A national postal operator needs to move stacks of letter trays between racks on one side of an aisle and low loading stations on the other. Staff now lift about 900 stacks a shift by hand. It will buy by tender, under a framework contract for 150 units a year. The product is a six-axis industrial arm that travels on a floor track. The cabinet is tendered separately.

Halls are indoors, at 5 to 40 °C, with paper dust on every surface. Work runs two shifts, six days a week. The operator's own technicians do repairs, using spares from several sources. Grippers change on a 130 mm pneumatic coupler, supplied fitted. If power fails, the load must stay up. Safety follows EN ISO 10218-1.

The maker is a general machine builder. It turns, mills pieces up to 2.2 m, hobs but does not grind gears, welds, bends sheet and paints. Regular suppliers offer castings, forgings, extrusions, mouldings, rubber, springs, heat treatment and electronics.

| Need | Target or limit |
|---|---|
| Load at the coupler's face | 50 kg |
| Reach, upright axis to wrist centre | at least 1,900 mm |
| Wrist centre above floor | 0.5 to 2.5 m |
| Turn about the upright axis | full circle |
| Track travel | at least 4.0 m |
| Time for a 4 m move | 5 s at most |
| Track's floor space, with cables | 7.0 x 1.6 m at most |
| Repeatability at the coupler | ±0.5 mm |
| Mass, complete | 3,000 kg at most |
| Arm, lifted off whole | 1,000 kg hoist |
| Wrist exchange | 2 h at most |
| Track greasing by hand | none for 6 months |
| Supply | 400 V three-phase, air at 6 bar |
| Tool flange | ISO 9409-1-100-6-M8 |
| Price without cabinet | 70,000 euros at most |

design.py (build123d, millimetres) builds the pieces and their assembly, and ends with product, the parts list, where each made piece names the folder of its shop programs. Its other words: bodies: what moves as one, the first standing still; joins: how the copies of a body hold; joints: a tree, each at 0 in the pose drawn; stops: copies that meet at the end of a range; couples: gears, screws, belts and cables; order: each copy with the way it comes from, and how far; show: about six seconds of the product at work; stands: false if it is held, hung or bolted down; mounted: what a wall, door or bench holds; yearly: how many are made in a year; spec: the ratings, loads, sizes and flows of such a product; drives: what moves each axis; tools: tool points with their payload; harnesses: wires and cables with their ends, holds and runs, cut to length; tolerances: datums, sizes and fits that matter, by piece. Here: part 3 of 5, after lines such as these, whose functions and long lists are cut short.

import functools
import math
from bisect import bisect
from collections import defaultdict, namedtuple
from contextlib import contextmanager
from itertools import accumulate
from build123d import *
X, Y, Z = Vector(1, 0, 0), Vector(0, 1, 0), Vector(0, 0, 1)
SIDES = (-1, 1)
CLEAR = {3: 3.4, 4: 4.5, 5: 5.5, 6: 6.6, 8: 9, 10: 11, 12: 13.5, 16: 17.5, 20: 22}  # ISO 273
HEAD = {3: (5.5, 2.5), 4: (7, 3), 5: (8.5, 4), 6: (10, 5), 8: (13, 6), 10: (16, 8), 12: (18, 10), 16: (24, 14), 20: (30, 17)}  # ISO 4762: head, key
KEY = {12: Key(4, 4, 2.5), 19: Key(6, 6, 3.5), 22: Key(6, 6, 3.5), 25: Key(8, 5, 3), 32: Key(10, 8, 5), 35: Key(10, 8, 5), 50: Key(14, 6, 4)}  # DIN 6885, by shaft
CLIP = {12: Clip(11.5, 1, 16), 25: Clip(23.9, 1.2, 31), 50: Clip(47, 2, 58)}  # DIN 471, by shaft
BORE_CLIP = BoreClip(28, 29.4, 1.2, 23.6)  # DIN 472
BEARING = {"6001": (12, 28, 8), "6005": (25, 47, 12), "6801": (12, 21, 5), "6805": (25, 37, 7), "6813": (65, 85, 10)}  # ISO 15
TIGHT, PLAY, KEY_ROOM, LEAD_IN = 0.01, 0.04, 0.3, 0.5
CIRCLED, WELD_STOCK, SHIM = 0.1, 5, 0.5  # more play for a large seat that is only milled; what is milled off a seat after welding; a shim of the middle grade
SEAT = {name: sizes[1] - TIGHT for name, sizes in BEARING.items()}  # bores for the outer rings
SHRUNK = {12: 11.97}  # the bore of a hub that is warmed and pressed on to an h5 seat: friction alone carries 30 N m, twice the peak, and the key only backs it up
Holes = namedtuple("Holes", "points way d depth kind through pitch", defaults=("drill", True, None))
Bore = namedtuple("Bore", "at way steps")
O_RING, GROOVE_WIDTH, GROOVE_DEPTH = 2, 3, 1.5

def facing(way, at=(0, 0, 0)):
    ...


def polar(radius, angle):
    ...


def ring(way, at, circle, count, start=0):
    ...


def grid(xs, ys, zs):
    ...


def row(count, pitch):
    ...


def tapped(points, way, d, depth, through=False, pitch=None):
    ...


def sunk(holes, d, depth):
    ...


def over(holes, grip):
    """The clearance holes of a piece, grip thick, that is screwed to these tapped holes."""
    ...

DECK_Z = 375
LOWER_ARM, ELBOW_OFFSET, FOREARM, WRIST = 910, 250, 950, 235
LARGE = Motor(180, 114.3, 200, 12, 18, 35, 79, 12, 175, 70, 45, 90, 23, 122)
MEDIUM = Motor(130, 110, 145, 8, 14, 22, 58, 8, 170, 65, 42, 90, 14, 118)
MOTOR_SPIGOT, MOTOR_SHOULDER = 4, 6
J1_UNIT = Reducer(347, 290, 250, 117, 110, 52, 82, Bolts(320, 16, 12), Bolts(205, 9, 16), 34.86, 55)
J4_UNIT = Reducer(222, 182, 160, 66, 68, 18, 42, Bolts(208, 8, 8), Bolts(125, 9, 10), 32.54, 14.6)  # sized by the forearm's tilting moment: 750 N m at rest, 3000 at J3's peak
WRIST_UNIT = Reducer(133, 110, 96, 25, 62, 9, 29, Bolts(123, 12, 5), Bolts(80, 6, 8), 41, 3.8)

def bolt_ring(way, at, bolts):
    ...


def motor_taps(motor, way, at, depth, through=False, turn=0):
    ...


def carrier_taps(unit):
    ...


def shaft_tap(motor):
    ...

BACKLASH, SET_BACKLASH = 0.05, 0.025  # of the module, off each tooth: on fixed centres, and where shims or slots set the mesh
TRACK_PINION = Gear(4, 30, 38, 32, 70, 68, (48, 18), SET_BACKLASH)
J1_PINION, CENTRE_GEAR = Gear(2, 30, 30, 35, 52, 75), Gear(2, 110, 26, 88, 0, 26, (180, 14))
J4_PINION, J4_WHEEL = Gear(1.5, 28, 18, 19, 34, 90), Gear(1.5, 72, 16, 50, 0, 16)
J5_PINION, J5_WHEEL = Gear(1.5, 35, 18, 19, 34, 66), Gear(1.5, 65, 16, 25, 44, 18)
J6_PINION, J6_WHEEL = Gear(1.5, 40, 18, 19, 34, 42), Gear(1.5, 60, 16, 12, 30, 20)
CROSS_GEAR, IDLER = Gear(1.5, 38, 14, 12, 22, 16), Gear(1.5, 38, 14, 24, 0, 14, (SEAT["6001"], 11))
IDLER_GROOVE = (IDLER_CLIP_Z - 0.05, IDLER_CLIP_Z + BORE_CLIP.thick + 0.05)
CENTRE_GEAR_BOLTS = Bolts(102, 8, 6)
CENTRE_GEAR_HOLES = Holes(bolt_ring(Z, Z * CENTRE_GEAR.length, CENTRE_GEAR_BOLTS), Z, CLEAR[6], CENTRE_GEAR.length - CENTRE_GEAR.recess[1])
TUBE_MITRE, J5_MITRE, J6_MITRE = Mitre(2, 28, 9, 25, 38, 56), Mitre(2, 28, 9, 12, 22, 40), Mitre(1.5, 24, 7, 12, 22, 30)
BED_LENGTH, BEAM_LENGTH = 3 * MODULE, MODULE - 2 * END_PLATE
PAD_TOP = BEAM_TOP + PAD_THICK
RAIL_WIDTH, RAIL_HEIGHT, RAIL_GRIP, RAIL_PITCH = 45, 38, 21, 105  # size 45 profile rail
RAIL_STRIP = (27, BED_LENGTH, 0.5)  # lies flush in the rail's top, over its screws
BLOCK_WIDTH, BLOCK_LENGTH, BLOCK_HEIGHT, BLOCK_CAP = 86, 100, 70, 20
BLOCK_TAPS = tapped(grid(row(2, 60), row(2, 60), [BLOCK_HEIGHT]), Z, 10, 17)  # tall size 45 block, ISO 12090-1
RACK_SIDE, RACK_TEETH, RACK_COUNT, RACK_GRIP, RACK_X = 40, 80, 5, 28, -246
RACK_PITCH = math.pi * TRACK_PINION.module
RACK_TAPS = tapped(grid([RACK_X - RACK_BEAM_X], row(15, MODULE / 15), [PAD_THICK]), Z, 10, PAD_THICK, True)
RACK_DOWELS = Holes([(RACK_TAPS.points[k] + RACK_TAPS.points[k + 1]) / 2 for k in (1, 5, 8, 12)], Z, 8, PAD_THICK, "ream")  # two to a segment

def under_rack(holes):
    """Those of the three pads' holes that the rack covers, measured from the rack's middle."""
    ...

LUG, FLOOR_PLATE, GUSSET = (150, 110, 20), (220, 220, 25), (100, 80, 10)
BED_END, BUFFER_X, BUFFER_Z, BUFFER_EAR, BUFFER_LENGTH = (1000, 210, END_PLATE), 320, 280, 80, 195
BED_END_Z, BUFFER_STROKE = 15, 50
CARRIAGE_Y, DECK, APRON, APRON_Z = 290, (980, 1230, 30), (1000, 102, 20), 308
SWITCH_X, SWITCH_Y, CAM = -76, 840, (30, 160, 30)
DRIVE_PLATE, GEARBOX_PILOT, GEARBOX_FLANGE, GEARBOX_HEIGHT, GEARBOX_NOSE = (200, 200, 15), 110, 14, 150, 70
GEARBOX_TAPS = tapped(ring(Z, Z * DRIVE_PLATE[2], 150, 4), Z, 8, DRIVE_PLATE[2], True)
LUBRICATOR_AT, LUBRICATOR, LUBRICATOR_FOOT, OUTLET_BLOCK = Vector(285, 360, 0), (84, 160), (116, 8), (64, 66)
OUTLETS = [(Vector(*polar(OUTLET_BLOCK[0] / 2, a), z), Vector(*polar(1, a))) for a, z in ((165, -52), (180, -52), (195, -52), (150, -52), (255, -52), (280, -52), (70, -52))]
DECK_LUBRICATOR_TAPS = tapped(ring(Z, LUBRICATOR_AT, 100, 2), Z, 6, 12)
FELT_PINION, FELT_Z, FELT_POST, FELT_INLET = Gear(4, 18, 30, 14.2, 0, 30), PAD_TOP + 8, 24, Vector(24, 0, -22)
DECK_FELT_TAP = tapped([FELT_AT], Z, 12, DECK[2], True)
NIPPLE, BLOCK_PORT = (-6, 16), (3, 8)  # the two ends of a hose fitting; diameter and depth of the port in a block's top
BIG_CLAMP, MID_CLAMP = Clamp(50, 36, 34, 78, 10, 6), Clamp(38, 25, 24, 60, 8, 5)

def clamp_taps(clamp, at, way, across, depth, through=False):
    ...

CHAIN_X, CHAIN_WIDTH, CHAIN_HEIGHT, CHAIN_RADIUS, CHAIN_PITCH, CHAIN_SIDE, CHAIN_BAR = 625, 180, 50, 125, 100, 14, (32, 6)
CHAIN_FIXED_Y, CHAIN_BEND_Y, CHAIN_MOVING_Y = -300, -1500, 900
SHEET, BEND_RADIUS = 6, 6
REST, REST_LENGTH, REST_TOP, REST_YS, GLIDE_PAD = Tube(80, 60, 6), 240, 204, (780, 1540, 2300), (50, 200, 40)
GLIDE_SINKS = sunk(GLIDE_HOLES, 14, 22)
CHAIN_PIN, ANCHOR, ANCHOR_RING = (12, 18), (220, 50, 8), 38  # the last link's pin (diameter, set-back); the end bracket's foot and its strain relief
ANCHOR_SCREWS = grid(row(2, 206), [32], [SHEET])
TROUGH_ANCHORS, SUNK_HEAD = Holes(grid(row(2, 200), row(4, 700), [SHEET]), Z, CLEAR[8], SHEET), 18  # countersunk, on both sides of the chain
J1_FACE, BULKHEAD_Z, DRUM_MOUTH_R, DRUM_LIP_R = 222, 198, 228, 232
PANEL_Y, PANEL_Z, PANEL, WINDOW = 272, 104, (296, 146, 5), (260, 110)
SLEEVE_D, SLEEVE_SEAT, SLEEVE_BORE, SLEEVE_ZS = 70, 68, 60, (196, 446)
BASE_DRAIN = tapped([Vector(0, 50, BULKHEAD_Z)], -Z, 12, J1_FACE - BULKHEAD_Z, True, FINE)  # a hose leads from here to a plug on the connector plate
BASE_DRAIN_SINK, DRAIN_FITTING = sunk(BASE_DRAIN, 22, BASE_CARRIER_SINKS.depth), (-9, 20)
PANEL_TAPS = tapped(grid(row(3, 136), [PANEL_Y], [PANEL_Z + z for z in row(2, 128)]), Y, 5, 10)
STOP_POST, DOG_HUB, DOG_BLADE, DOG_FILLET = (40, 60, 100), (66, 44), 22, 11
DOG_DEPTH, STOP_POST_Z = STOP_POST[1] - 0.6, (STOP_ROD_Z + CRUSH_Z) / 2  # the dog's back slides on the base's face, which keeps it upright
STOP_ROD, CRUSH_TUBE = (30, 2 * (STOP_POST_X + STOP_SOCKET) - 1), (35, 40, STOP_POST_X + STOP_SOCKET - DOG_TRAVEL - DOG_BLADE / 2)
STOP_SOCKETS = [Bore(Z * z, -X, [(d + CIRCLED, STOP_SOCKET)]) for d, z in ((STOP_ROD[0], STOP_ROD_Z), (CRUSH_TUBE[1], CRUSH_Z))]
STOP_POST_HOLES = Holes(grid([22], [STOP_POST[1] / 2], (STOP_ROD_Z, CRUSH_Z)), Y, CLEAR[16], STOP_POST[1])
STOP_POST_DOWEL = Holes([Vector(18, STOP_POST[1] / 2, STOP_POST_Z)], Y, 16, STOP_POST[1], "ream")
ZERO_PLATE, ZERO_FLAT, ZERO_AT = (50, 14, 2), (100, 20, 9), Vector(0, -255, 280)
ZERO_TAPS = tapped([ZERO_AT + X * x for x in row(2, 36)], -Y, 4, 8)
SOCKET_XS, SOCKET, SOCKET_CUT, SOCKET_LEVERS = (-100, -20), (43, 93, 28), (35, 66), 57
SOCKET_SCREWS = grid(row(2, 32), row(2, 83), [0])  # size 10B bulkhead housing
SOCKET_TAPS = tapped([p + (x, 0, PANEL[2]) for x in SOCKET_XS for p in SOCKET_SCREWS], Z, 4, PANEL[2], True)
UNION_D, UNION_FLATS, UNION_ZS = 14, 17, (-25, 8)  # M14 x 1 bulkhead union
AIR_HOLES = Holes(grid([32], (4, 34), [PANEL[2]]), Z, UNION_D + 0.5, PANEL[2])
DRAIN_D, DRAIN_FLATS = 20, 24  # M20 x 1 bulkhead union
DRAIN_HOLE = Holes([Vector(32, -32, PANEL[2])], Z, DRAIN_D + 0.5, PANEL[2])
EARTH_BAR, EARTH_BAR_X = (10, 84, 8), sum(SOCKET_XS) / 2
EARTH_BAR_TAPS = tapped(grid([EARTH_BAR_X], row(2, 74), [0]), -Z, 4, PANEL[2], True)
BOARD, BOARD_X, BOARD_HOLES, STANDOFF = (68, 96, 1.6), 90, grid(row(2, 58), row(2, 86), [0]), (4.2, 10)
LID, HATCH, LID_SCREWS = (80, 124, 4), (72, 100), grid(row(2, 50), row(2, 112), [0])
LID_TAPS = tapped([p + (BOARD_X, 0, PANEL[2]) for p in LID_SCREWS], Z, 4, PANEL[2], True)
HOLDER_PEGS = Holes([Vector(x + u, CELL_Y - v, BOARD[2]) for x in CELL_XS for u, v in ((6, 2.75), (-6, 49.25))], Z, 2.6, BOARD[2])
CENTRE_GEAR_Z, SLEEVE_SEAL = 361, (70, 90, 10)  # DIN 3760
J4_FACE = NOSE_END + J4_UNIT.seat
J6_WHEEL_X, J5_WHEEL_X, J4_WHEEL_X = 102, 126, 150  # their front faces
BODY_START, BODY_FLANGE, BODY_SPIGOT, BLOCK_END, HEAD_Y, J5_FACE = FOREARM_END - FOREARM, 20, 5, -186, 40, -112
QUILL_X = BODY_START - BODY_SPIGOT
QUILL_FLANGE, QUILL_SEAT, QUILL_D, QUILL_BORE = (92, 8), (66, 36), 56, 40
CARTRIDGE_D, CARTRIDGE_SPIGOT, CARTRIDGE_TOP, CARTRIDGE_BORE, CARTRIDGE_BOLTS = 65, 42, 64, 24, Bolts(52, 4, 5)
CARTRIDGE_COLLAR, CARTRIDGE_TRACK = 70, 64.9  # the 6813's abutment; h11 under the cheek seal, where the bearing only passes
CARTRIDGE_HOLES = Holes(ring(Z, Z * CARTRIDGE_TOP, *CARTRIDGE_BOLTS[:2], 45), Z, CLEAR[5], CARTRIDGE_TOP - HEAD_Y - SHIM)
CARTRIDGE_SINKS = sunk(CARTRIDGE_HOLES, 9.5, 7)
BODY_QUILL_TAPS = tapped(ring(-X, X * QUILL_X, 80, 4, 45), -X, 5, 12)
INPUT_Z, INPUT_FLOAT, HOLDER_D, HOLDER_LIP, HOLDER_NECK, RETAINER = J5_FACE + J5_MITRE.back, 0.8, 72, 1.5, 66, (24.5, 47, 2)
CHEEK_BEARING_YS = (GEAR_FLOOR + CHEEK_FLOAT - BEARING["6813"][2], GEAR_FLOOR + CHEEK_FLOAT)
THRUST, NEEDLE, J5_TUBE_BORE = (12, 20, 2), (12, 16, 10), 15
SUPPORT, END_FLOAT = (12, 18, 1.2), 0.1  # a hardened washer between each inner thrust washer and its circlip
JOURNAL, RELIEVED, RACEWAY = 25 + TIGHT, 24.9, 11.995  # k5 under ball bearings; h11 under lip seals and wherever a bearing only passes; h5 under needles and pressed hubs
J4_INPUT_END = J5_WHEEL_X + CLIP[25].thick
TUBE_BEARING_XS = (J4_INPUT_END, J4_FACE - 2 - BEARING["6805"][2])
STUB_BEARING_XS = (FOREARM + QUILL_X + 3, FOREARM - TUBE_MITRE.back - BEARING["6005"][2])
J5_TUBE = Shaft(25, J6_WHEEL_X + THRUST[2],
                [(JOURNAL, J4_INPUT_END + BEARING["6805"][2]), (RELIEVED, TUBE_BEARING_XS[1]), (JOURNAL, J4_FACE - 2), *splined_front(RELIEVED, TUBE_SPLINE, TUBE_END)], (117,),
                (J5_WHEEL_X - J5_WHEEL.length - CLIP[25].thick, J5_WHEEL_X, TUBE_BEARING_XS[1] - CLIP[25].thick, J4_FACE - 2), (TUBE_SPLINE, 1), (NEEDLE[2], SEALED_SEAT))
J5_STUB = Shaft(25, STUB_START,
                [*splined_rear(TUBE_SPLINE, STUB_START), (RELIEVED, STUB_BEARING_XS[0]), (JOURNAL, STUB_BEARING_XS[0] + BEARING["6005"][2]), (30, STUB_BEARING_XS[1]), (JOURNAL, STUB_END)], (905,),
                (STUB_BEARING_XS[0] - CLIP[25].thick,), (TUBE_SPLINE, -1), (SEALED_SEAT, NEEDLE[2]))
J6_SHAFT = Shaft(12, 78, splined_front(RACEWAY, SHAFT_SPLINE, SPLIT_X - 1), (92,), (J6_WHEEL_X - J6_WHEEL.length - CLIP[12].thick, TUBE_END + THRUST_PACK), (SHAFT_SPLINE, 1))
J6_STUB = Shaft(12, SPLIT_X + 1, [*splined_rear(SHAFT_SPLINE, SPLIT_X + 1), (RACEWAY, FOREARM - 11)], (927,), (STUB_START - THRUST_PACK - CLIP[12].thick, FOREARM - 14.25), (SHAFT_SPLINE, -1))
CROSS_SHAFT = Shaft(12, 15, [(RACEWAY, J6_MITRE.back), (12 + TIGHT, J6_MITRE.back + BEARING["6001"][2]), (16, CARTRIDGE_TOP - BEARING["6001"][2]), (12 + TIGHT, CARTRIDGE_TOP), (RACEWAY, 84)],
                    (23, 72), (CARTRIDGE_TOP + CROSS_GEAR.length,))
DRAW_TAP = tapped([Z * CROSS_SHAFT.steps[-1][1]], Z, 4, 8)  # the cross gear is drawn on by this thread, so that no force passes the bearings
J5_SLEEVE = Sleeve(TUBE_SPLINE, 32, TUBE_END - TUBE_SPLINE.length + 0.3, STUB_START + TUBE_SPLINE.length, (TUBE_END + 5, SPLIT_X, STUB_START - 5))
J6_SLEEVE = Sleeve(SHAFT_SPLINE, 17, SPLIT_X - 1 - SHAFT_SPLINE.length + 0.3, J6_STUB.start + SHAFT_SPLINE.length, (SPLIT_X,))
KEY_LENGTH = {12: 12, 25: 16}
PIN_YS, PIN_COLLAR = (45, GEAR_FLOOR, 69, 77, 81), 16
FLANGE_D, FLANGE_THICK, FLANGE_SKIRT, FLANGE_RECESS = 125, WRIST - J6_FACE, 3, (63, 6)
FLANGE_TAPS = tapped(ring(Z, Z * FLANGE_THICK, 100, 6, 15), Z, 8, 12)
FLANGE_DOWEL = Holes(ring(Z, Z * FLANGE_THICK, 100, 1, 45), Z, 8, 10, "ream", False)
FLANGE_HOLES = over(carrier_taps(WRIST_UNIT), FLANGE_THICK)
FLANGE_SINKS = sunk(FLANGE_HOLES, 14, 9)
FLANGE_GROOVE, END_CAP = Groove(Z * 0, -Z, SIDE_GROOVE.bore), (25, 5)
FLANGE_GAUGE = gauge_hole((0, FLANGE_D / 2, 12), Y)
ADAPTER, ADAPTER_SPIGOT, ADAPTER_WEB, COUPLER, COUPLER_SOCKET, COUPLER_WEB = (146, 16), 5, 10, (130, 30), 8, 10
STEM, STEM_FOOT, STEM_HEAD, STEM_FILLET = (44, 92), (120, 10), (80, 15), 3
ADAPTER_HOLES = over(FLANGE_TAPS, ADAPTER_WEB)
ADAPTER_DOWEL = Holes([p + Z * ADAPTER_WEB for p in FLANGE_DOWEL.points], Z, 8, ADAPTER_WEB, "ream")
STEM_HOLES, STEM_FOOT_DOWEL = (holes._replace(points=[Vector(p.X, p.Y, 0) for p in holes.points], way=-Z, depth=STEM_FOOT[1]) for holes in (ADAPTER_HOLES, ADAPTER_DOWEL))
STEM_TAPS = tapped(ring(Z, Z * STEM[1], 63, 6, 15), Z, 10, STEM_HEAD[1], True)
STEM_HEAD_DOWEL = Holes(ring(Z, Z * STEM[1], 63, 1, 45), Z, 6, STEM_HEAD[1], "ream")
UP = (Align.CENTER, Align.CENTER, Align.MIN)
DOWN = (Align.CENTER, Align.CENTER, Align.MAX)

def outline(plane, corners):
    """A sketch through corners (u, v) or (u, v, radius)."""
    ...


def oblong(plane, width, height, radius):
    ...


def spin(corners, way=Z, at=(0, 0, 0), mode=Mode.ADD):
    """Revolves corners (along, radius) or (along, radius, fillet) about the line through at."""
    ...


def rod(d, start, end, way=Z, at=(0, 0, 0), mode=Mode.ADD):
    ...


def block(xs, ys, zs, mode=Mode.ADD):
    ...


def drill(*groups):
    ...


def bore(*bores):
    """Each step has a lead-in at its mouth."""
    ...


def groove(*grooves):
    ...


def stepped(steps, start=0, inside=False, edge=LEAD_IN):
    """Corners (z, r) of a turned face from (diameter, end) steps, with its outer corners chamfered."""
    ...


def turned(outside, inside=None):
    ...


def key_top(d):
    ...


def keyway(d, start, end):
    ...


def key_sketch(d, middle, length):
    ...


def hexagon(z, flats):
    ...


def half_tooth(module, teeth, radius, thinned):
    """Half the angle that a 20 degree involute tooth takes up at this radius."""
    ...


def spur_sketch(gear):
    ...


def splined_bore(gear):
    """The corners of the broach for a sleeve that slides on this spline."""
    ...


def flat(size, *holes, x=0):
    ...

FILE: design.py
def make_stop_post():
    with BuildPart() as post:
        block((0, STOP_POST[0]), row(2, STOP_POST[1]), [STOP_POST_Z + z for z in row(2, STOP_POST[2])])
        bore(*STOP_SOCKETS)
        drill(STOP_POST_HOLES, STOP_POST_DOWEL)
    return post.part


STOP_ROD_PROFILE = stepped([(STOP_ROD[0], STOP_ROD[1] / 2)], -STOP_ROD[1] / 2, edge=1), None


def make_stop_rod():
    return lathed(STOP_ROD_PROFILE)


def make_crush_tube():
    return make_ring(*CRUSH_TUBE)


def shim(outside, spigot, screws):
    with BuildPart() as foil:
        rod(outside, 0, SHIM)
        drill(Holes([Z * SHIM], Z, spigot + 0.5, SHIM), Holes([Vector(p.X, p.Y, SHIM) for p in screws.points], Z, screws.d, SHIM))
    return foil.part


def make_quill_shim():
    return shim(QUILL_FLANGE[0], QUILL_SEAT[0], QUILL_HOLES)


def make_cartridge_shim():
    return shim(CARTRIDGE_D - 2, CARTRIDGE_SPIGOT, CARTRIDGE_HOLES)


PANEL_HOLES = Holes([Vector(p.X, p.Z - PANEL_Z, PANEL[2]) for p in PANEL_TAPS.points], Z, CLEAR[5], PANEL[2])
STANDOFF_HOLES = Holes([p + Z * LID[2] for p in BOARD_HOLES], Z, STANDOFF[0], LID[2])
LID_HOLES = Holes([p + Z * LID[2] for p in LID_SCREWS], Z, CLEAR[4], LID[2])


def make_connector_plate():
    with BuildPart() as plate:
        extrude(oblong(Plane.XY, *PANEL[:2], 8), PANEL[2])
        for x in SOCKET_XS:
            extrude(oblong(facing(Z, X * x), *SOCKET_CUT, 3), PANEL[2], mode=Mode.SUBTRACT)
        extrude(oblong(facing(Z, X * BOARD_X), *HATCH, 3), PANEL[2], mode=Mode.SUBTRACT)
        drill(PANEL_HOLES, LID_TAPS, SOCKET_TAPS, AIR_HOLES, DRAIN_HOLE, EARTH_BAR_TAPS)
    return plate.part


def make_battery_lid():
    with BuildPart() as lid:  # comes out with the board and its cells
        extrude(oblong(Plane.XY, *LID[:2], 6), LID[2])
        drill(LID_HOLES, STANDOFF_HOLES)
    return lid.part


ZERO_HOLES = Holes([Vector(p.X, 0, ZERO_PLATE[2]) for p in ZERO_TAPS.points], Z, CLEAR[4], ZERO_PLATE[2])
ZERO_CORNERS = [(u * ZERO_PLATE[0] / 2, v * ZERO_PLATE[1] / 2, 2) for u, v in ((-1, 1), (-1, -1), (1, -1), (1, 1))] + [(x, ZERO_PLATE[1] / 2 - y) for x, y in ((2, 0), (0, 4), (-2, 0))]


def make_zero_plate():
    with BuildPart() as plate:  # its notch marks J1's zero
        extrude(outline(Plane.XY, ZERO_CORNERS), ZERO_PLATE[2])
        drill(ZERO_HOLES)
    return plate.part


def make_battery_board():
    return flat(BOARD, Holes([p + Z * BOARD[2] for p in BOARD_HOLES], Z, 3.2, BOARD[2]), HOLDER_PEGS)


# ================================================================ gears, shafts and turned pieces
def hub_bore(gear):
    return SHRUNK.get(gear.bore, gear.bore)


def gear_blank(gear):
    tip, d = gear.module * (gear.teeth + 2), hub_bore(gear)
    outside = [(0, tip / 2), (gear.face, tip / 2)] + (stepped([(gear.hub, gear.length)], gear.face)[2:] if gear.hub else [])
    if gear.hub:
        outside.insert(2, (gear.face, gear.hub / 2))
    return outside, stepped([gear.recess, (d, gear.length)] if gear.recess else [(d, gear.length)], inside=True)


def spur(gear, *holes):
    with BuildPart() as wheel:
        extrude(spur_sketch(gear), gear.length, dir=Z)
        outside, inside = gear_blank(gear)
        spin([(0, 0), *inside, (gear.length, 0)], mode=Mode.SUBTRACT)
        if gear.hub:
            beyond = outside[0][1] + 1
            spin([(gear.face, beyond), *outside[2:], (gear.length, beyond)], mode=Mode.SUBTRACT)
        if gear.bore in KEY:
            keyway(gear.bore, 0, gear.length)
        drill(*holes)
    return wheel.part


def make_track_pinion():
    return spur(TRACK_PINION)


def make_j1_pinion():
    return spur(J1_PINION)


def make_centre_gear():
    return spur(CENTRE_GEAR, CENTRE_GEAR_HOLES)


def make_j4_pinion():
    return spur(J4_PINION)


def make_j4_wheel():
    return spur(J4_WHEEL)


def make_j5_pinion():
    return spur(J5_PINION)


def make_j5_wheel():
    return spur(J5_WHEEL)


def make_j6_pinion():
    return spur(J6_PINION)


def make_j6_wheel():
    return spur(J6_WHEEL)


def make_cross_gear():
    return spur(CROSS_GEAR)


def make_idler():
    with BuildPart() as idler:
        add(spur(IDLER))
        rod(BORE_CLIP.groove, *IDLER_GROOVE, mode=Mode.SUBTRACT)
    return idler.part


def clip_groove(d, z):
    clip = CLIP[d]
    spin([(z - 0.05, clip.groove / 2), (z + clip.thick + 0.05, clip.groove / 2), (z + clip.thick + 0.05, d), (z - 0.05, d)], mode=Mode.SUBTRACT)


def shaft_bore(bar, seat=NEEDLE[1] - TIGHT):
    end = bar.steps[-1][1]
    return bar.seats and stepped([(seat, bar.start + bar.seats[0]), (J5_TUBE_BORE, end - bar.seats[1]), (seat, end)], bar.start, True)


def spline_start(bar):
    gear, side = bar.spline
    return bar.start if side < 0 else bar.steps[-1][1] - gear.face


def shaft(bar, *holes):
    with BuildPart() as piece:
        turned(stepped(bar.steps, bar.start), shaft_bore(bar))
        if bar.spline:
            gaps = Face(Wire.make_circle(bar.d), [spur_sketch(bar.spline[0]).outer_wire()])
            extrude(Pos(0, 0, spline_start(bar)) * gaps, bar.spline[0].face, dir=Z, mode=Mode.SUBTRACT)
        for z in bar.keys:
            extrude(key_sketch(bar.d, z, KEY_LENGTH[bar.d]), bar.d, mode=Mode.SUBTRACT)
        for z in bar.clips:
            clip_groove(bar.d, z)
        drill(*holes)
    return piece.part


def make_j5_tube():
    return shaft(J5_TUBE)


def make_j5_stub():
    return shaft(J5_STUB)


def make_j6_shaft():
    return shaft(J6_SHAFT)


def make_j6_stub():
    return shaft(J6_STUB)


def make_cross_shaft():
    return shaft(CROSS_SHAFT, DRAW_TAP)


def sleeve_profile(sleeve):
    hole = round(sleeve.spline.module * (sleeve.spline.teeth - 1.6), 1)
    return stepped([(sleeve.d, sleeve.end)], sleeve.start), stepped([(hole, sleeve.end)], sleeve.start, True, 0.3)


def sleeve_ports(sleeve):
    return Holes(grid([sleeve.d / 2], [0], sleeve.ports), X, 3, sleeve.d)


def splined_sleeve(sleeve):
    with BuildPart() as coupling:
        turned(*sleeve_profile(sleeve))
        extrude(outline(Plane.XY.offset(sleeve.start), splined_bore(sleeve.spline)), sleeve.end - sleeve.start, mode=Mode.SUBTRACT)
        drill(sleeve_ports(sleeve))
    return coupling.part


def make_j5_sleeve():
    return splined_sleeve(J5_SLEEVE)


def make_j6_sleeve():
    return splined_sleeve(J6_SLEEVE)


QUILL_ENDS = (QUILL_X - QUILL_FLANGE[1], -TUBE_MITRE.back)
QUILL_PROFILE = (stepped([(QUILL_FLANGE[0], QUILL_X - SHIM), (QUILL_SEAT[0] - PLAY, QUILL_X + QUILL_SEAT[1]), (QUILL_D, QUILL_ENDS[1])], QUILL_ENDS[0]),
                 stepped([(SEAT["6005"], STUB_BEARING_XS[0] + 12 - FOREARM), (QUILL_BORE, QUILL_ENDS[1] - 12), (SEAT["6005"], QUILL_ENDS[1])], QUILL_ENDS[0], True))
QUILL_HOLES = Holes([Vector(p.Y, p.Z, QUILL_ENDS[0]) for p in BODY_QUILL_TAPS.points], -Z, CLEAR[5], QUILL_FLANGE[1])
CARTRIDGE_PROFILE = (stepped([(CARTRIDGE_SPIGOT - PLAY, HEAD_Y + SHIM), (CARTRIDGE_TRACK, CHEEK_BEARING_YS[0])], J6_MITRE.back)[:-1]  # a taper leads on to the journal
                     + stepped([(CARTRIDGE_D + 2 * TIGHT, CHEEK_BEARING_YS[1]), (CARTRIDGE_COLLAR, CARTRIDGE_TOP)], CHEEK_BEARING_YS[0])[1:],
                     stepped([(SEAT["6001"], J6_MITRE.back + 8), (CARTRIDGE_BORE, CARTRIDGE_TOP - 8 - END_FLOAT), (SEAT["6001"], CARTRIDGE_TOP)], J6_MITRE.back, True))
PIN_DS, SLEEVE_FOOT = (12 + 4 * TIGHT, 12 + TIGHT), SLEEVE_SEAT + 8 * TIGHT
PIN_PROFILE = stepped([(PIN_DS[0], PIN_YS[1]), (PIN_COLLAR, PIN_YS[2]), (PIN_DS[1], PIN_YS[4])], PIN_YS[0]), None
SLEEVE_PROFILE = stepped([(SLEEVE_FOOT, J1_FACE), (SLEEVE_D, SLEEVE_ZS[1])], SLEEVE_ZS[0], edge=1), stepped([(SLEEVE_BORE, SLEEVE_ZS[1])], SLEEVE_ZS[0], True, 1.5)
FLANGE_PROFILE = (stepped([(FLANGE_D, FLANGE_THICK)], -FLANGE_SKIRT, edge=1),
                  stepped([(WRIST_UNIT.carrier, 0), (SEAT["6801"], BEARING["6801"][2]), (18, FLANGE_THICK - FLANGE_RECESS[1] - END_CAP[1]), (END_CAP[0], FLANGE_THICK - FLANGE_RECESS[1]), (FLANGE_RECESS[0], FLANGE_THICK)], -FLANGE_SKIRT, True))
ADAPTER_TOP = FLANGE_THICK + ADAPTER[1]
ADAPTER_PROFILE = (stepped([(FLANGE_RECESS[0] - PLAY, FLANGE_THICK), (ADAPTER[0], ADAPTER_TOP)], FLANGE_THICK - ADAPTER_SPIGOT, edge=1),
                   stepped([(30, FLANGE_THICK + ADAPTER_WEB), (STEM_FOOT[0], ADAPTER_TOP)], FLANGE_THICK - ADAPTER_SPIGOT, True))
STEM_PLAY = 0.15  # each spigot leaves room for the place of the dowel beside it
STEM_PROFILE = stepped([(STEM_FOOT[0] - STEM_PLAY, STEM_FOOT[1]), (STEM_HEAD[0] - STEM_PLAY, STEM[1])]), None
STEM_WAIST = (STEM_FOOT[1], STEM[1] - STEM_HEAD[1])
INPUT_SHOULDER = INPUT_Z + BEARING["6001"][2]
HOLDER_FOOT, HOLDER_TOP = INPUT_Z - RETAINER[2], INPUT_SHOULDER + HOLDER_LIP
HOLDER_SEAT = BEARING["6001"][1] + 2 * TIGHT  # closes to the bearing's size as the holder is pressed in
HOLDER_PROFILE = (stepped([(HOLDER_D + 8 * TIGHT, INPUT_SHOULDER), (RETAINER[1], HOLDER_TOP)], HOLDER_FOOT),
                  stepped([(RETAINER[1] + 1, INPUT_Z), (HOLDER_SEAT, INPUT_SHOULDER), (RETAINER[0], HOLDER_TOP)], HOLDER_FOOT, True))
HOLDER_HOLES = Holes(ring(Z, Z * INPUT_SHOULDER, 58, 6, 30), Z, 6, INPUT_SHOULDER - HOLDER_FOOT)  # let the grease through
HOLDER_TAPS = tapped(ring(-Z, Z * INPUT_Z, 38, 3), -Z, 4, HOLDER_TOP - INPUT_Z, True)


def lathed(profile, *holes):
    with BuildPart() as piece:
        turned(*profile)
        drill(*holes)
    return piece.part


def make_quill():
    return lathed(QUILL_PROFILE, QUILL_HOLES)


def make_cartridge():
    return lathed(CARTRIDGE_PROFILE, CARTRIDGE_HOLES, CARTRIDGE_SINKS)


def make_idler_pin():
    with BuildPart() as pin:
        turned(*PIN_PROFILE)
        clip_groove(12, PIN_YS[3])
    return pin.part


def make_cable_sleeve():
    return lathed(SLEEVE_PROFILE)


def make_tool_flange():
    with BuildPart() as flange:
        turned(*FLANGE_PROFILE)
        drill(FLANGE_TAPS, FLANGE_DOWEL, FLANGE_HOLES, FLANGE_SINKS, FLANGE_GAUGE)
        groove(FLANGE_GROOVE)
    return flange.part


def make_tool_adapter():
    return lathed(ADAPTER_PROFILE, ADAPTER_HOLES, ADAPTER_DOWEL)

def make_tool_stem():
    with BuildPart() as stem:
        turned(*STEM_PROFILE)
        low, high = STEM_WAIST
        spin([(low, STEM_HEAD[0]), (low, STEM[0] / 2, STEM_FILLET), (high, STEM[0] / 2, STEM_FILLET), (high, STEM_HEAD[0])], mode=Mode.SUBTRACT)
        drill(STEM_HOLES, STEM_FOOT_DOWEL, STEM_TAPS, STEM_HEAD_DOWEL)
    return stem.part


def make_bearing_holder():
    return lathed(HOLDER_PROFILE, HOLDER_HOLES, HOLDER_TAPS)


def make_bearing_retainer():
    with BuildPart() as retainer:
        rod(RETAINER[1], HOLDER_FOOT, INPUT_Z)
        drill(Holes([Z * INPUT_Z], Z, RETAINER[0], RETAINER[2]), over(HOLDER_TAPS, RETAINER[2]))
    return retainer.part


# ================================================================ bought units
def motor_section(motor, z):
    """The body's outline, notched at the corners for the mounting screws."""
    half, notch = motor.square / 2, motor.circle / math.sqrt(8) - HEAD[motor.screw][0] / 2 - 2
    quarter = [(half, notch - 4), (half - 4, notch), (notch + 5, notch), (notch, notch + 5), (notch, half - 4), (notch - 4, half)]
    return outline(Plane.XY.offset(z), [tuple(Vector(*c).rotate(Axis.Z, 90 * k))[:2] for k in range(4) for c in quarter])


def motor_sockets(motor):
    """Knuckle, mouth and way out of the M23 power socket and of the M12 encoder socket."""
    out = Vector(polar(1, motor.lean)[1], 0, polar(1, motor.lean)[0])
    angled = motor.lean < 90
    knuckles = [Vector(motor.square / 2 + 12 * angled, 18 * angled, -motor.stator - motor.brake / 3), Vector(motor.square / 2 + 8 * angled, -18 * angled, -motor.stator - motor.brake - motor.encoder / 2)]
    return [(at, at + out * 24, out) for at in knuckles]


def socket_on(motor, k, d):
    at, mouth, out = motor_sockets(motor)[k]
    block((motor.square / 4, at.X + 4), [at.Y + y for y in row(2, d + 2)], [at.Z + z for z in row(2, d + 2)])
    with Locations(Plane(origin=at, z_dir=out)):
        Cylinder(d / 2, (mouth - at).length, align=UP)


MOTOR_BEARING = 10


def motor_bearing_zs(motor):
    return -motor.flange, 2 - motor.stator


def make_bearing(motor):
    return make_ring(motor.shaft + 6 + PLAY, 2 * motor.shaft + 9 - PLAY, MOTOR_BEARING)


def make_stator(motor):
    with BuildPart() as stator:
        extrude(oblong(Plane.XY, motor.square, motor.square, motor.square / 7), -motor.flange)
        extrude(motor_section(motor, 0), -motor.stator)
        turned(stepped([(motor.pilot - PLAY, MOTOR_SPIGOT)], -1))
        rod(motor.square * 0.55, -motor.stator + 12, -motor.flange, mode=Mode.SUBTRACT)
        rod(motor.shaft + 6 + PLAY, -motor.stator, MOTOR_SPIGOT, mode=Mode.SUBTRACT)
        for z in motor_bearing_zs(motor):
            rod(2 * motor.shaft + 9, z, z + MOTOR_BEARING, mode=Mode.SUBTRACT)
        drill(over(motor_taps(motor, -Z, (0, 0, 0), 0), motor.flange))
    return stator.part


def make_rotor(motor):
    with BuildPart() as rotor:
        back = -motor.stator - motor.brake
        turned(stepped([(10, back), (motor.shaft + 6, -motor.stator + 14), (motor.square * 0.55 - 2, -motor.flange - 0.1), (motor.shaft + 6, MOTOR_SHOULDER), (motor.shaft, motor.reach)], back - 15))
        drill(shaft_tap(motor))
        block((motor.shaft / 2 - 3, key_top(motor.shaft)), row(2, KEY[motor.shaft].width), (MOTOR_SHOULDER + 4, motor.reach - 3))
    return rotor.part


def make_brake(motor):
    with BuildPart() as brake:
        extrude(motor_section(motor, -motor.stator), -motor.brake)
        chamfer(brake.edges().filter_by(Plane.XY), 1.5)
        socket_on(motor, 0, 26)
        rod(motor.shaft + 6 + PLAY, -motor.stator - motor.brake, -motor.stator, mode=Mode.SUBTRACT)
    return brake.part


def make_encoder(motor):
    with BuildPart() as encoder:
        back = -motor.stator - motor.brake
        extrude(oblong(Plane.XY.offset(back), motor.square * 0.76, motor.square * 0.76, motor.square / 5), -motor.encoder)
        fillet(encoder.edges().group_by(Axis.Z)[0], 6)
        socket_on(motor, 1, 15)
        rod(10 + PLAY, back - 17, back, mode=Mode.SUBTRACT)
        rod(motor.shaft + 8, back - 1, back, mode=Mode.SUBTRACT)
    return encoder.part


def main_bearings(unit, play):
    """Where carrier and case meet: the step of the two angular-contact bearings."""
    r = unit.carrier / 2 + play
    return [(-unit.length + 1, r), (-unit.length + 12 - play, r), (-unit.length + 12 - play, r + 3), (-14 + play, r + 3), (-14 + play, r), (-6, r)]


def input_bearing(unit, play=0, mode=Mode.ADD):
    rod(unit.bore + 10 + play, -30 - play, -18 + play, mode=mode)


def case_nose(unit):
    return -min(unit.front, 8)


def make_case(unit):
    with BuildPart() as case:
        pilot, floor = (unit.pilot - PLAY) / 2, unit.pilot / 2 - 0.78 * O_RING
        spin([(case_nose(unit), unit.carrier / 2), (case_nose(unit), pilot), (-unit.front, pilot), (-unit.front, unit.outside / 2), (-unit.seat, unit.outside / 2), (-unit.seat, pilot),
              (-unit.seat - 4, pilot), (-unit.seat - 4, floor), (-unit.seat - 7, floor), (-unit.seat - 7, pilot), (-unit.length + 2, pilot), (-unit.length + 1, pilot - 1), *main_bearings(unit, 0)[:-1]])
        drill(Holes(bolt_ring(Z, -Z * unit.front, unit.case_bolts), Z, CLEAR[unit.case_bolts.d], unit.seat - unit.front))
    return case.part


def make_carrier(unit):
    with BuildPart() as carrier:
        r = (unit.carrier - PLAY) / 2
        spin([(-unit.length, unit.bore / 2), (-unit.length, r), *main_bearings(unit, -PLAY / 2)[1:-1], (-LEAD_IN, r), (0, r - LEAD_IN), (0, unit.bore / 2)])
        if unit in (J1_UNIT, J4_UNIT):
            input_bearing(unit, PLAY, Mode.SUBTRACT)
        taps = carrier_taps(unit)
        drill(Holes(taps.points, Z, CLEAR[taps.d], unit.length) if unit is J4_UNIT else taps)
    return carrier.part


def make_o_ring(unit):
    with BuildPart() as seal:
        Torus(unit.pilot / 2 - 0.28 * O_RING, O_RING / 2)
    return seal.part


def make_face_ring(d):
    with BuildPart() as seal:
        Torus((d + O_RING) / 2, O_RING / 2)
    return seal.part


J1_INPUT_TAPS = tapped(bolt_ring(-Z, Z * (J1_FACE - CENTRE_GEAR_Z), CENTRE_GEAR_BOLTS), -Z, 6, 16)


def make_j1_input():
    with BuildPart() as tube:
        face = J1_FACE - CENTRE_GEAR_Z
        turned(stepped([(CENTRE_GEAR.bore - PLAY, face), (J1_UNIT.bore - PLAY, -2)], face - 10), stepped([(SLEEVE_D + 6, -2)], face - 10, True))
        input_bearing(J1_UNIT)
        rod(SLEEVE_D + 6, face, 0, mode=Mode.SUBTRACT)
        drill(J1_INPUT_TAPS)
    return tube.part


INPUT_END = {LARGE: 130, MEDIUM: 104}


def make_input_gear(unit, motor):
    with BuildPart() as gear:
        end = INPUT_END[motor]
        turned(stepped([(unit.bore - 2, motor.reach + 15), (unit.bore * 0.65, end)], MOTOR_SHOULDER), stepped([(motor.shaft, motor.reach + 2), (CLEAR[motor.end_screw], end)], MOTOR_SHOULDER, True))
        keyway(motor.shaft, 0, motor.reach)
    return gear.part


def make_j4_input():
    with BuildPart() as tube:
        end, shoulder = J4_INPUT_END - J4_FACE, J4_WHEEL_X - J4_FACE
        turned(stepped([(J4_WHEEL.bore + 2 * TIGHT, shoulder), (J4_UNIT.bore - PLAY, -2)], end), stepped([(SEAT["6805"], end + 7), (33, TUBE_BEARING_XS[1] - J4_FACE), (SEAT["6805"], -2)], end, True))
        input_bearing(J4_UNIT)
        rod(33, shoulder, 0, mode=Mode.SUBTRACT)
        block((J4_WHEEL.bore / 2 - 4, key_top(50)), row(2, KEY[50].width), (shoulder - 15, shoulder - 1))
        clip_groove(50, shoulder - J4_WHEEL.length - CLIP[50].thick)
    return tube.part


INPUT_KEY = INPUT_Z - 8.5


def make_wrist_input():
    with BuildPart() as pinion:
        turned(stepped([(RACEWAY, INPUT_Z), (12 + TIGHT, INPUT_SHOULDER), (16, -WRIST_UNIT.length + 2), (WRIST_UNIT.bore - 2, -6), (14.5, -INPUT_FLOAT), (RACEWAY, BEARING["6801"][2])], INPUT_Z - 16))
        extrude(key_sketch(12, INPUT_KEY, KEY_LENGTH[12]), 12, mode=Mode.SUBTRACT)
    return pinion.part


SET_SCREW = (4, 5)


def mitre_tap(gear):
    return tapped([Vector(0, gear.hub / 2, gear.back - 5)], Y, SET_SCREW[0], (gear.hub - gear.bore) / 2 + 0.5, True)


def make_mitre(gear):
    """A stock mitre gear; its apex is the origin."""
    with BuildPart() as mitre:
        m, cone = gear.module, gear.module * gear.teeth / math.sqrt(2)
        toe = 1 - gear.face / cone

        def heel(height):
            return (cone - height) / math.sqrt(2), (cone + height) / math.sqrt(2)

        tip, root, rim = heel(m), heel(-1.6 * m), heel(-3 * m)
        spin([(root[0] * toe, hub_bore(gear) / 2), (root[0] * toe, root[1] * toe), (tip[0] * toe, tip[1] * toe), tip, rim, (rim[0], gear.hub / 2), (gear.back, gear.hub / 2), (gear.back, hub_bore(gear) / 2)])
        virtual = gear.teeth * math.sqrt(2)
        flank = [polar(cone + h * m, 180 / virtual - half_tooth(m, virtual, cone + h * m, SET_BACKLASH)) for h in (-1.25, -0.6, 0, 0.6, 1.15)]
        gap = [Vector(heel(u - cone)[1], s * v, heel(u - cone)[0]) for s in SIDES for u, v in flank[::s]]
        cutter = Solid.make_loft([Wire.make_polygon([p * f for p in gap]) for f in (toe - 0.05, 1.05)], True)
        add([cutter.rotate(Axis.Z, (k + 0.5) * 360 / gear.teeth) for k in range(gear.teeth)], mode=Mode.SUBTRACT)
        keyway(gear.bore, 0, gear.back)
        if gear.bore not in SHRUNK:
            drill(mitre_tap(gear))
    return mitre.part


GEARBOX_BODY, GEARBOX_SHOULDER = 100, PAD_TOP + 2 + TRACK_PINION.length - DECK_Z - DRIVE_PLATE[2]
GEARBOX_MOTOR_TAPS = motor_taps(MEDIUM, Z, Z * GEARBOX_HEIGHT, 20)
GEARBOX_SHAFT_TAP = tapped([Z * (GEARBOX_SHOULDER - 48)], -Z, 12, 28)


def make_gearbox_case():
    with BuildPart() as case:
        turned(stepped([(GEARBOX_PILOT - PLAY, 0), (170, GEARBOX_FLANGE), (116, GEARBOX_BODY)], -GEARBOX_NOSE, edge=1), stepped([(42 + PLAY, 20), (92, 90), (40 + PLAY, GEARBOX_BODY)], -GEARBOX_NOSE, True))
        drill(Holes([Vector(p.X, p.Y, GEARBOX_FLANGE) for p in GEARBOX_TAPS.points], Z, CLEAR[8], GEARBOX_FLANGE))
    return case.part


def make_gearbox_adapter():
    with BuildPart() as adapter:
        extrude(oblong(Plane.XY.offset(GEARBOX_BODY), MEDIUM.square, MEDIUM.square, 16), GEARBOX_HEIGHT - GEARBOX_BODY)
        bore(Bore(Z * GEARBOX_HEIGHT, Z, [(MEDIUM.pilot, 6), (60, GEARBOX_HEIGHT - GEARBOX_BODY)]))
        drill(GEARBOX_MOTOR_TAPS)
    return adapter.part


def make_gearbox_output():
    with BuildPart() as output:
        end = GEARBOX_SHAFT_TAP.points[0].Z
        turned(stepped([(32, GEARBOX_SHOULDER), (42, 20.1), (90, 89.9)], end))
        rod(40 + PLAY, 69.9, 90, mode=Mode.SUBTRACT)
        block((12, key_top(32)), row(2, KEY[32].width), (end + 2, GEARBOX_SHOULDER - 2))
        drill(GEARBOX_SHAFT_TAP)
    return output.part


def make_gearbox_input():
    with BuildPart() as sun:
        floor = GEARBOX_HEIGHT - MEDIUM.reach - 2
        rod(40, 70, GEARBOX_HEIGHT - MOTOR_SHOULDER)
        rod(MEDIUM.shaft, floor, GEARBOX_HEIGHT, mode=Mode.SUBTRACT)
        keyway(MEDIUM.shaft, floor, GEARBOX_HEIGHT)
    return sun.part


def rail_section(play):
    x, top = RAIL_WIDTH / 2 + play, RAIL_HEIGHT + play
    half = [(x, 0), (x, 10), (x - 6, 16), (x - 6, 22), (x, 28), (x, top - 3), (x - 3, top)]
    return outline(Plane.XZ, half + [(-u, v) for u, v in half[::-1]])


def make_rail():
    with BuildPart() as rail:
        extrude(rail_section(0), BED_LENGTH / 2, both=True)
        holes = Holes(grid([0], row(BED_LENGTH // RAIL_PITCH, RAIL_PITCH), [RAIL_HEIGHT]), Z, 14, RAIL_HEIGHT)
        drill(holes, sunk(holes, 20, RAIL_HEIGHT - RAIL_GRIP))
        with Locations(Z * RAIL_HEIGHT):
            Box(*RAIL_STRIP, align=DOWN, mode=Mode.SUBTRACT)
    return rail.part


def return_tubes(mode):
    for at in grid(row(2, 66), [0], (20, 36)):
        rod(10, -BLOCK_LENGTH / 2, BLOCK_LENGTH / 2, Y, at, mode)


def make_guide_block():
    with BuildPart() as guide:
        block(row(2, BLOCK_WIDTH), row(2, BLOCK_LENGTH), (9.5, BLOCK_HEIGHT))
        extrude(rail_section(PLAY), BLOCK_LENGTH, both=True, mode=Mode.SUBTRACT)
        return_tubes(Mode.SUBTRACT)
        drill(BLOCK_TAPS, Holes([Z * BLOCK_HEIGHT], Z, *BLOCK_PORT))
    return guide.part


def make_ball_return():
    with BuildPart() as caps:
        for y in row(2, BLOCK_LENGTH + BLOCK_CAP):
            extrude(oblong(facing(Y, (0, y, 38)), BLOCK_WIDTH - 2, 56, 5), BLOCK_CAP / 2, both=True)
        extrude(rail_section(0.3), BLOCK_LENGTH, both=True, mode=Mode.SUBTRACT)
        return_tubes(Mode.ADD)
    return caps.part


def make_rack():
    with BuildPart() as rack:
        m, teeth, slope = TRACK_PINION.module, RACK_TEETH * RACK_COUNT, math.tan(math.radians(20))
        tip, root, thick, half = RACK_SIDE / 2, RACK_SIDE / 2 - 2.25 * m, RACK_PITCH / 4 - 0.05, teeth * RACK_PITCH / 2
        tooth = [(root, -thick - 1.25 * m * slope), (tip, -thick + m * slope), (tip, thick - m * slope), (root, thick + 1.25 * m * slope)]
        extrude(outline(Plane.XY, [(-tip, -half), (root, -half), *[(x, y + at) for at in row(teeth, RACK_PITCH) for x, y in tooth], (root, half), (-tip, half)]), RACK_SIDE)
        holes = over(under_rack(RACK_TAPS), RACK_SIDE)
        drill(holes, sunk(holes, 17.5, RACK_SIDE - RACK_GRIP), under_rack(RACK_DOWELS)._replace(way=-Z, depth=RACK_SIDE))
    return rack.part


def make_felt_axle():
    with BuildPart() as axle:  # hangs from z = 0
        low = FELT_Z - DECK_Z + DECK[2]
        turned(stepped([(FELT_POST, low - 0.1), (FELT_PINION.bore - 0.2, low + FELT_PINION.face + 0.1), (FELT_POST, 0), (DECK_FELT_TAP.d, 20)], low - 4))
        rod(10, -15, 0, X, FELT_INLET)
    return axle.part


def make_lubricator():
    with BuildPart() as pump:
        turned(stepped([(OUTLET_BLOCK[0] - 8, 0), LUBRICATOR_FOOT, LUBRICATOR], -OUTLET_BLOCK[1], edge=2))
        with Locations(*[Plane(origin=at, z_dir=way) for at, way in OUTLETS]):
            Cylinder(3.4, 6, align=DOWN)
        drill(Holes([p - LUBRICATOR_AT for p in DECK_LUBRICATOR_TAPS.points], -Z, CLEAR[6], LUBRICATOR_FOOT[1]))
    return pump.part


def make_floor_anchor():
    with BuildPart() as anchor:  # what stands above the concrete, with its washer and nut
        turned(stepped([(16, 0), (30, 3), (16, 21)], -FLOOR_PLATE[2]))
        extrude(hexagon(3, 24), 14)
    return anchor.part


def make_trough_anchor():
    with BuildPart() as anchor:  # what stands above the concrete
        r, head, below = 4, SUNK_HEAD / 2, 0.5
        spin([(-SHEET, 0), (-SHEET, r), (r - head, r), (-below, head - below), (-below, 0)])
        extrude(hexagon(0, 5), -4, mode=Mode.SUBTRACT)
    return anchor.part


def make_buffer():
    with BuildPart() as buffer:
        button = BUFFER_LENGTH - 20
        turned(stepped([(20, 0), (45, button - BUFFER_STROKE), (14, button), (38, BUFFER_LENGTH)], -BED_END[2], edge=1.5))
        extrude(hexagon(0, 46), 14)
    return buffer.part


def make_chain():
    with BuildPart() as chain:
        low, high, half = CHAIN_HEIGHT / 2, CHAIN_HEIGHT / 2 + 2 * CHAIN_RADIUS, CHAIN_HEIGHT / 2
        for x in (-CHAIN_WIDTH / 2, CHAIN_WIDTH / 2 - CHAIN_SIDE):
            with BuildSketch(Plane.YZ.offset(x)):
                with BuildLine():
                    for h in (-half, half):
                        Line((CHAIN_FIXED_Y, low - h), (CHAIN_BEND_Y, low - h))
                        ThreePointArc((CHAIN_BEND_Y, low - h), (CHAIN_BEND_Y - CHAIN_RADIUS - h, low + CHAIN_RADIUS), (CHAIN_BEND_Y, high + h))
                        Line((CHAIN_BEND_Y, high + h), (CHAIN_MOVING_Y, high + h))
                    Line((CHAIN_FIXED_Y, low - half), (CHAIN_FIXED_Y, low + half))
                    Line((CHAIN_MOVING_Y, high - half), (CHAIN_MOVING_Y, high + half))
                make_face()
            extrude(amount=CHAIN_SIDE, dir=X)
        links = [Pos(0, y - CHAIN_BAR[0] / 2, z) for end, z in ((CHAIN_FIXED_Y, low), (CHAIN_MOVING_Y, high)) for y in range(end, CHAIN_BEND_Y, -CHAIN_PITCH)]
        links += [Pos(0, CHAIN_BEND_Y, low + CHAIN_RADIUS) * Rot(a, 0, 0) * Pos(0, 0, CHAIN_RADIUS) for a in (18, 66, 114, 162)]
        with Locations(*[link * Pos(x, -CHAIN_PITCH / 2, 0) for link in links[:-4] for x in row(2, CHAIN_WIDTH)]):
            Box(4, 3, CHAIN_HEIGHT, mode=Mode.SUBTRACT)  # the seams between the links
        with Locations(*[link * Pos(0, 0, z) for link in links for z in row(2, CHAIN_HEIGHT - CHAIN_BAR[1])]):
            Box(CHAIN_WIDTH - 2 * CHAIN_SIDE, *CHAIN_BAR)
        for end, z in ((CHAIN_FIXED_Y, low), (CHAIN_MOVING_Y, high)):
            rod(CHAIN_PIN[0], -CHAIN_WIDTH, CHAIN_WIDTH, X, (0, end - CHAIN_PIN[1], z), Mode.SUBTRACT)
    return chain.part


def make_chain_anchor():
    with BuildPart() as anchor:
        width, length, thick = ANCHOR
        block(row(2, width), (1, length), (0, thick))
        for s in SIDES:
            block((s * CHAIN_WIDTH / 2, s * (CHAIN_WIDTH / 2 + thick)), (-2 * CHAIN_PIN[1], 14), (0, CHAIN_HEIGHT))
            rod(CHAIN_PIN[0], CHAIN_WIDTH / 2 - CHAIN_SIDE, CHAIN_WIDTH / 2, X * s, (0, -CHAIN_PIN[1], CHAIN_HEIGHT / 2))
        clamp_ring(MID_CLAMP, ANCHOR_RING)
        drill(Holes([Vector(p.X, p.Y, thick) for p in ANCHOR_SCREWS], Z, CLEAR[6], thick))
    return anchor.part


SWITCH_ZS = (PAD_TOP + CAM[2] + 4 - DECK_Z, 24)


def make_switch():
    with BuildPart() as switch:
        turned(stepped([(18, 12), (12, SWITCH_ZS[1])], SWITCH_ZS[0]))
        extrude(hexagon(0, 24), 4)
    return switch.part


def clamp_ring(clamp, y=0):
    ends = [y + v for v in row(2, clamp.width)]
    rod(clamp.bore + 9, *ends, Y, Z * clamp.height)
    block(row(2, clamp.bore + 2), ends, (0, clamp.height))
    spin([(ends[0], 0), *stepped([(clamp.bore, ends[1])], ends[0], True, 2), (ends[1], 0)], Y, Z * clamp.height, Mode.SUBTRACT)


def make_clamp(clamp):
    """It stands on z = 0, with its bore along y."""
    with BuildPart() as holder:
        extrude(oblong(Plane.XY, clamp.span + 3 * clamp.screw, clamp.width, 4), clamp.foot)
        clamp_ring(clamp)
        drill(over(clamp_taps(clamp, (0, 0, 0), Z, X, 0), clamp.foot))
    return holder.part


SOCKET_FLANGE, SOCKET_BACK = 4, 16


def make_socket():
    with BuildPart() as socket:
        extrude(oblong(Plane.XY, *SOCKET[:2], 4), SOCKET_FLANGE)
        extrude(oblong(Plane.XY, SOCKET[0], 73, 5), SOCKET[2])
        extrude(oblong(Plane.XY, SOCKET_CUT[0] - 1, SOCKET_CUT[1] - 1, 3), -SOCKET_BACK)
        extrude(oblong(Plane.XY.offset(SOCKET[2]), *SOCKET_CUT, 3), -1, mode=Mode.SUBTRACT)
        for s in SIDES:  # the two locking levers, shut
            rod(10, *row(2, SOCKET_LEVERS), X, (0, s * 22, 16))
            for x in (-SOCKET_LEVERS / 2, SOCKET_LEVERS / 2 - 4):
                extrude(outline(Plane.YZ.offset(x), [(s * y, z) for y, z in ((15, 10), (29, 10), (54, 36), (54, 46), (15, 42))]), 4)
            block(row(2, SOCKET_LEVERS), (s * 49, s * 54), (36, 46))
        drill(Holes([p + Z * SOCKET_FLANGE for p in SOCKET_SCREWS], Z, CLEAR[4], SOCKET_FLANGE))
    return socket.part


def make_union(d, flats, hose):
    with BuildPart() as union:
        turned(stepped([(d - 3, UNION_ZS[0] + 3), (d, 2), (d - 3, UNION_ZS[1])], UNION_ZS[0]))
        extrude(hexagon(0, flats), 5)
        rod(0.75 * hose, *UNION_ZS, mode=Mode.SUBTRACT)
    return union.part


def make_earth_bar():
    return flat(EARTH_BAR, Holes([Y * p.Y for p in EARTH_BAR_TAPS.points], -Z, CLEAR[4], EARTH_BAR[2]))


def make_drain_union():
    with BuildPart() as union:
        add(make_union(DRAIN_D, DRAIN_FLATS, 10))
        rod(12, UNION_ZS[1], UNION_ZS[1] + 14)  # its blanking plug
    return union.part


def make_grease_fitting():
    with BuildPart() as fitting:
        turned(stepped([(6, 0), (9, NIPPLE[1])], NIPPLE[0]))
        extrude(hexagon(0, 10), 7)
        rod(2.5, *NIPPLE, mode=Mode.SUBTRACT)
    return fitting.part


def make_drain_fitting():
    with BuildPart() as fitting:
        turned(stepped([(BASE_DRAIN.d, 0), (16, DRAIN_FITTING[1])], DRAIN_FITTING[0]))
        extrude(hexagon(0, 17), 9)
        rod(8, *DRAIN_FITTING, mode=Mode.SUBTRACT)
    return fitting.part


COUPLER_PORTS = [Vector(*polar(54, a), -10) for a in (102, 118)]


def make_coupler():
    with BuildPart() as coupler:
        turned(stepped([COUPLER], edge=2))
        bore(Bore(Z * 0, -Z, [(STEM_HEAD[0], COUPLER_SOCKET)]), Bore(Z * COUPLER[1], Z, [(84, COUPLER[1] - COUPLER_SOCKET - COUPLER_WEB)]))
        for holes, d in ((STEM_TAPS, CLEAR[STEM_TAPS.d]), (STEM_HEAD_DOWEL, STEM_HEAD_DOWEL.d)):
            drill(Holes([Vector(p.X, p.Y, COUPLER_SOCKET) for p in holes.points], -Z, d, COUPLER_WEB))
        drill(Holes(ring(Z, Z * COUPLER[1], 106, 2), Z, 12, 14))
        for at in COUPLER_PORTS:
            rod(12, 0, 12, at=at)
    return coupler.part


# ================================================================ standard parts
def make_screw(d, length):
    with BuildPart() as screw:
        head, key = HEAD[d]
        spin([(-length, 0), (-length, d / 2 - 0.5), (-length + 0.5, d / 2), (0, d / 2), (0, head / 2), (0.9 * d, head / 2), (d, head / 2 - 0.1 * d), (d, 0)])
        extrude(hexagon(d, key), -0.55 * d, mode=Mode.SUBTRACT)
    return screw.part


JACK_LENGTH, UNION_NUT = 90, 4
SLOT_WASHER, PAD_WASHER, LOCK_WASHER, SPACER = (13, 24, 2.5), (6.4, 12, 1.6), (6.4, 11, 0.7), (6.4, 10, GLIDE_PAD[2] - GLIDE_SINKS.depth)
HEAVY_WASHER = (21, 50, 6)


def make_jack_screw():
    with BuildPart() as screw:
        rod(20, -JACK_LENGTH, 0)
        extrude(hexagon(0, 30), 12.5)
    return screw.part


def make_nut(d, flats, height):
    with BuildPart() as nut:
        extrude(hexagon(0, flats), height)
        rod(d, 0, height, mode=Mode.SUBTRACT)
    return nut.part


def make_set_screw():
    with BuildPart() as screw:
        turned(stepped([(SET_SCREW[0], 0)], -SET_SCREW[1], edge=0.4))
        extrude(hexagon(0, 2), -2, mode=Mode.SUBTRACT)
    return screw.part


def make_grease_plug():
    with BuildPart() as plug:
        turned(stepped([(8, 0), (12, 3)], -8))
        extrude(hexagon(3, 4), -4, mode=Mode.SUBTRACT)
    return plug.part


def make_ring(inside, outside, width):
    with BuildPart() as washer:
        spin([(0, inside / 2), (0, outside / 2), (width, outside / 2), (width, inside / 2)])
    return washer.part


def race_split(name):
    inside, outside, width = BEARING[name]
    return inside + 0.32 * (outside - inside)


def make_inner_ring(name):
    return make_ring(BEARING[name][0], race_split(name), BEARING[name][2])


def make_outer_ring(name):
    with BuildPart() as race:
        inside, outside, width = BEARING[name]
        seal, land = (race_split(name) + PLAY) / 2, (outside - 0.22 * (outside - inside)) / 2
        spin([(0.3, seal), (0.3, land), (0, land), (0, outside / 2), (width, outside / 2), (width, land), (width - 0.3, land), (width - 0.3, seal)])
    return race.part


def make_lip_seal(inside, outside, width):
    with BuildPart() as seal:
        r, big = inside / 2, outside / 2 + 0.15  # the rubber jacket is oversize
        spin([(0, big), (width, big), (width, r + 1), (3, r - 0.4), (2, r + 1.5), (width - 2, r + 3), (width - 2, big - 2), (0, big - 2)])
    return seal.part


def make_end_cap():
    return lathed((stepped([(END_CAP[0] + 0.3, END_CAP[1])]), None))


def make_circlip(d):
    with BuildPart() as clip:
        add(make_ring(CLIP[d].groove, CLIP[d].outside, CLIP[d].thick))
        block((-d, 0), row(2, d / 6), (0, CLIP[d].thick), Mode.SUBTRACT)
    return clip.part


def make_bore_circlip():
    with BuildPart() as clip:
        add(make_ring(BORE_CLIP.inside, BORE_CLIP.groove, BORE_CLIP.thick))
        block((-BORE_CLIP.bore, 0), row(2, BORE_CLIP.bore / 4), (0, BORE_CLIP.thick), Mode.SUBTRACT)
    return clip.part


def make_key(d):
    with BuildPart() as key:
        extrude(key_sketch(d, 0, KEY_LENGTH[d]), KEY[d].height)
    return key.part


def make_dowel(d, length):
    return lathed((stepped([(d, length)], edge=d / 10), None))


# ================================================================ assembly, in the order of the work
# Screws are set with medium threadlocker. Motor plate, wrist cover, wrist side, quill and cartridges are bedded in flange sealant, a film that isn't drawn
PLACES, BODIES, STEPS = defaultdict(list), defaultdict(list), [[]]
JOINS, JOINTS, COUPLES, DRIVES, SCREWS = [], [], [], [], set()
FLIP = Rot(180, 0, 0)


def point(frame, at=(0, 0, 0)):
    return list((frame * Pos(at)).position)


def heading(frame, way=Z):
    return list((frame * Pos(way)).position - frame.position)


def on(frame, way, at=(0, 0, 0)):
    return frame * facing(way, at).location


def up(z):
    return Pos(0, 0, z)


def copy_of(piece, body, place):
    PLACES[piece].append(place)
    BODIES[body].append(f"{piece}-{len(PLACES[piece])}")
    return BODIES[body][-1]


def step(names, frame, way, travel):
    STEPS[-1].append({"put": names, "from": heading(frame, way), "travel": travel} if STEPS[-1] else {"put": names})
    return list(names)


def fit_all(piece, body, places, way=Z, travel=80):
    """Copies that come in along their own way."""
    return step([copy_of(piece, body, place) for place in places], places[0], way, travel)


def fit(piece, body, place, way=Z, travel=80, pressed=None):
    name = fit_all(piece, body, [place], way, travel)[0]
    if pressed:
        join([name], [pressed], "press")
    return name


def by_way_of(frame, *moves):
    """The last step takes several straight moves, given from its place outward."""
    STEPS[-1][-1] = {"put": STEPS[-1][-1]["put"], "path": [heading(frame, move) for move in moves]}


def join(these, those, how):
    JOINS.extend([a, b, how] for a in these for b in those)


@contextmanager
def aside(name, frame, way, travel):
    """A group that is built on the bench, and then comes in as one."""
    STEPS.append([])
    yield
    steps = STEPS.pop()
    STEPS[-1] += [{"group": name, "steps": steps}, {"put": ["@" + name], "from": heading(frame, way), "travel": travel}]


def screw(body, frames, taps, grip, length):
    """Cap screws through grip into these tapped holes."""
    SCREWS.add((taps.d, length))
    frames = frames if isinstance(frames, list) else [frames]
    return fit_all(f"Screw M{taps.d}x{length}", body, [on(f, taps.way, p + taps.way * grip) for f in frames for p in taps.points], travel=length + 5)


def dowels(body, frame, holes, length, depth, pressed):
    join(fit_all(f"Dowel {holes.d}x{length}", body, [on(frame, holes.way, p - holes.way * depth) for p in holes.points], travel=length + 5), [pressed], "press")


def earth_screw(body, frame, tap, terminal=1):
    """It holds nothing but the earth wire's ring terminal, under a serrated washer."""
    fit("Earth lock washer", body, on(frame, tap.way, tap.points[0]) * up(terminal), travel=15)
    screw(body, frame, tap, terminal + LOCK_WASHER[2], 8)


def grease_plugs(body, frame, taps):
    fit_all("Grease plug", body, [on(frame, taps.way, p) for p in taps.points], travel=15)


def stop_rings(body, frame, taps):
    rings = []
    for head, p in zip(screw(body, frame, taps, 0, 25), taps.points):
        rings.append(fit("Stop ring", body, on(frame, taps.way, p), travel=25, pressed=head))
    return rings


def face_rings(body, frame, *grooves):
    for at, way, d in grooves:
        fit(f"O-ring {d}", body, on(frame, way, at + way * (O_RING / 2 - GROOVE_DEPTH)), travel=15)


def hinge(name, parent, body, frame, ends=None):
    JOINTS.append({"name": name, "type": "hinge", "on": parent, "moves": body, "at": point(frame), "axis": heading(frame)} | ({"range": ends} if ends else {}))


COUPLING = {"J5 rotor": {"J4": J5_WHEEL.teeth / J5_PINION.teeth}, "J6 shaft": {"J5": 1},
            "J6 rotor": {"J4": J6_WHEEL.teeth / J6_PINION.teeth, "J6 shaft with J5": -J6_WHEEL.teeth / J6_PINION.teeth}}


def floating(body):
    return [f"{body} with {joint[-2:]}" for joint in COUPLING.get(body, {})] + [body] * 2


def spindle(body, parent, frame, drive, ratio, between, unit=False):
    """A shaft or rotor that its gearing turns."""
    for name, (joint, share) in zip(floating(body), [*COUPLING.get(body, {}).items(), (drive, ratio)]):
        hinge(name, parent, name, frame)
        COUPLES.append({"follows": name, "drive": joint, "ratio": share, "between": between} | ({"unit": True} if unit else {}))
        parent = name
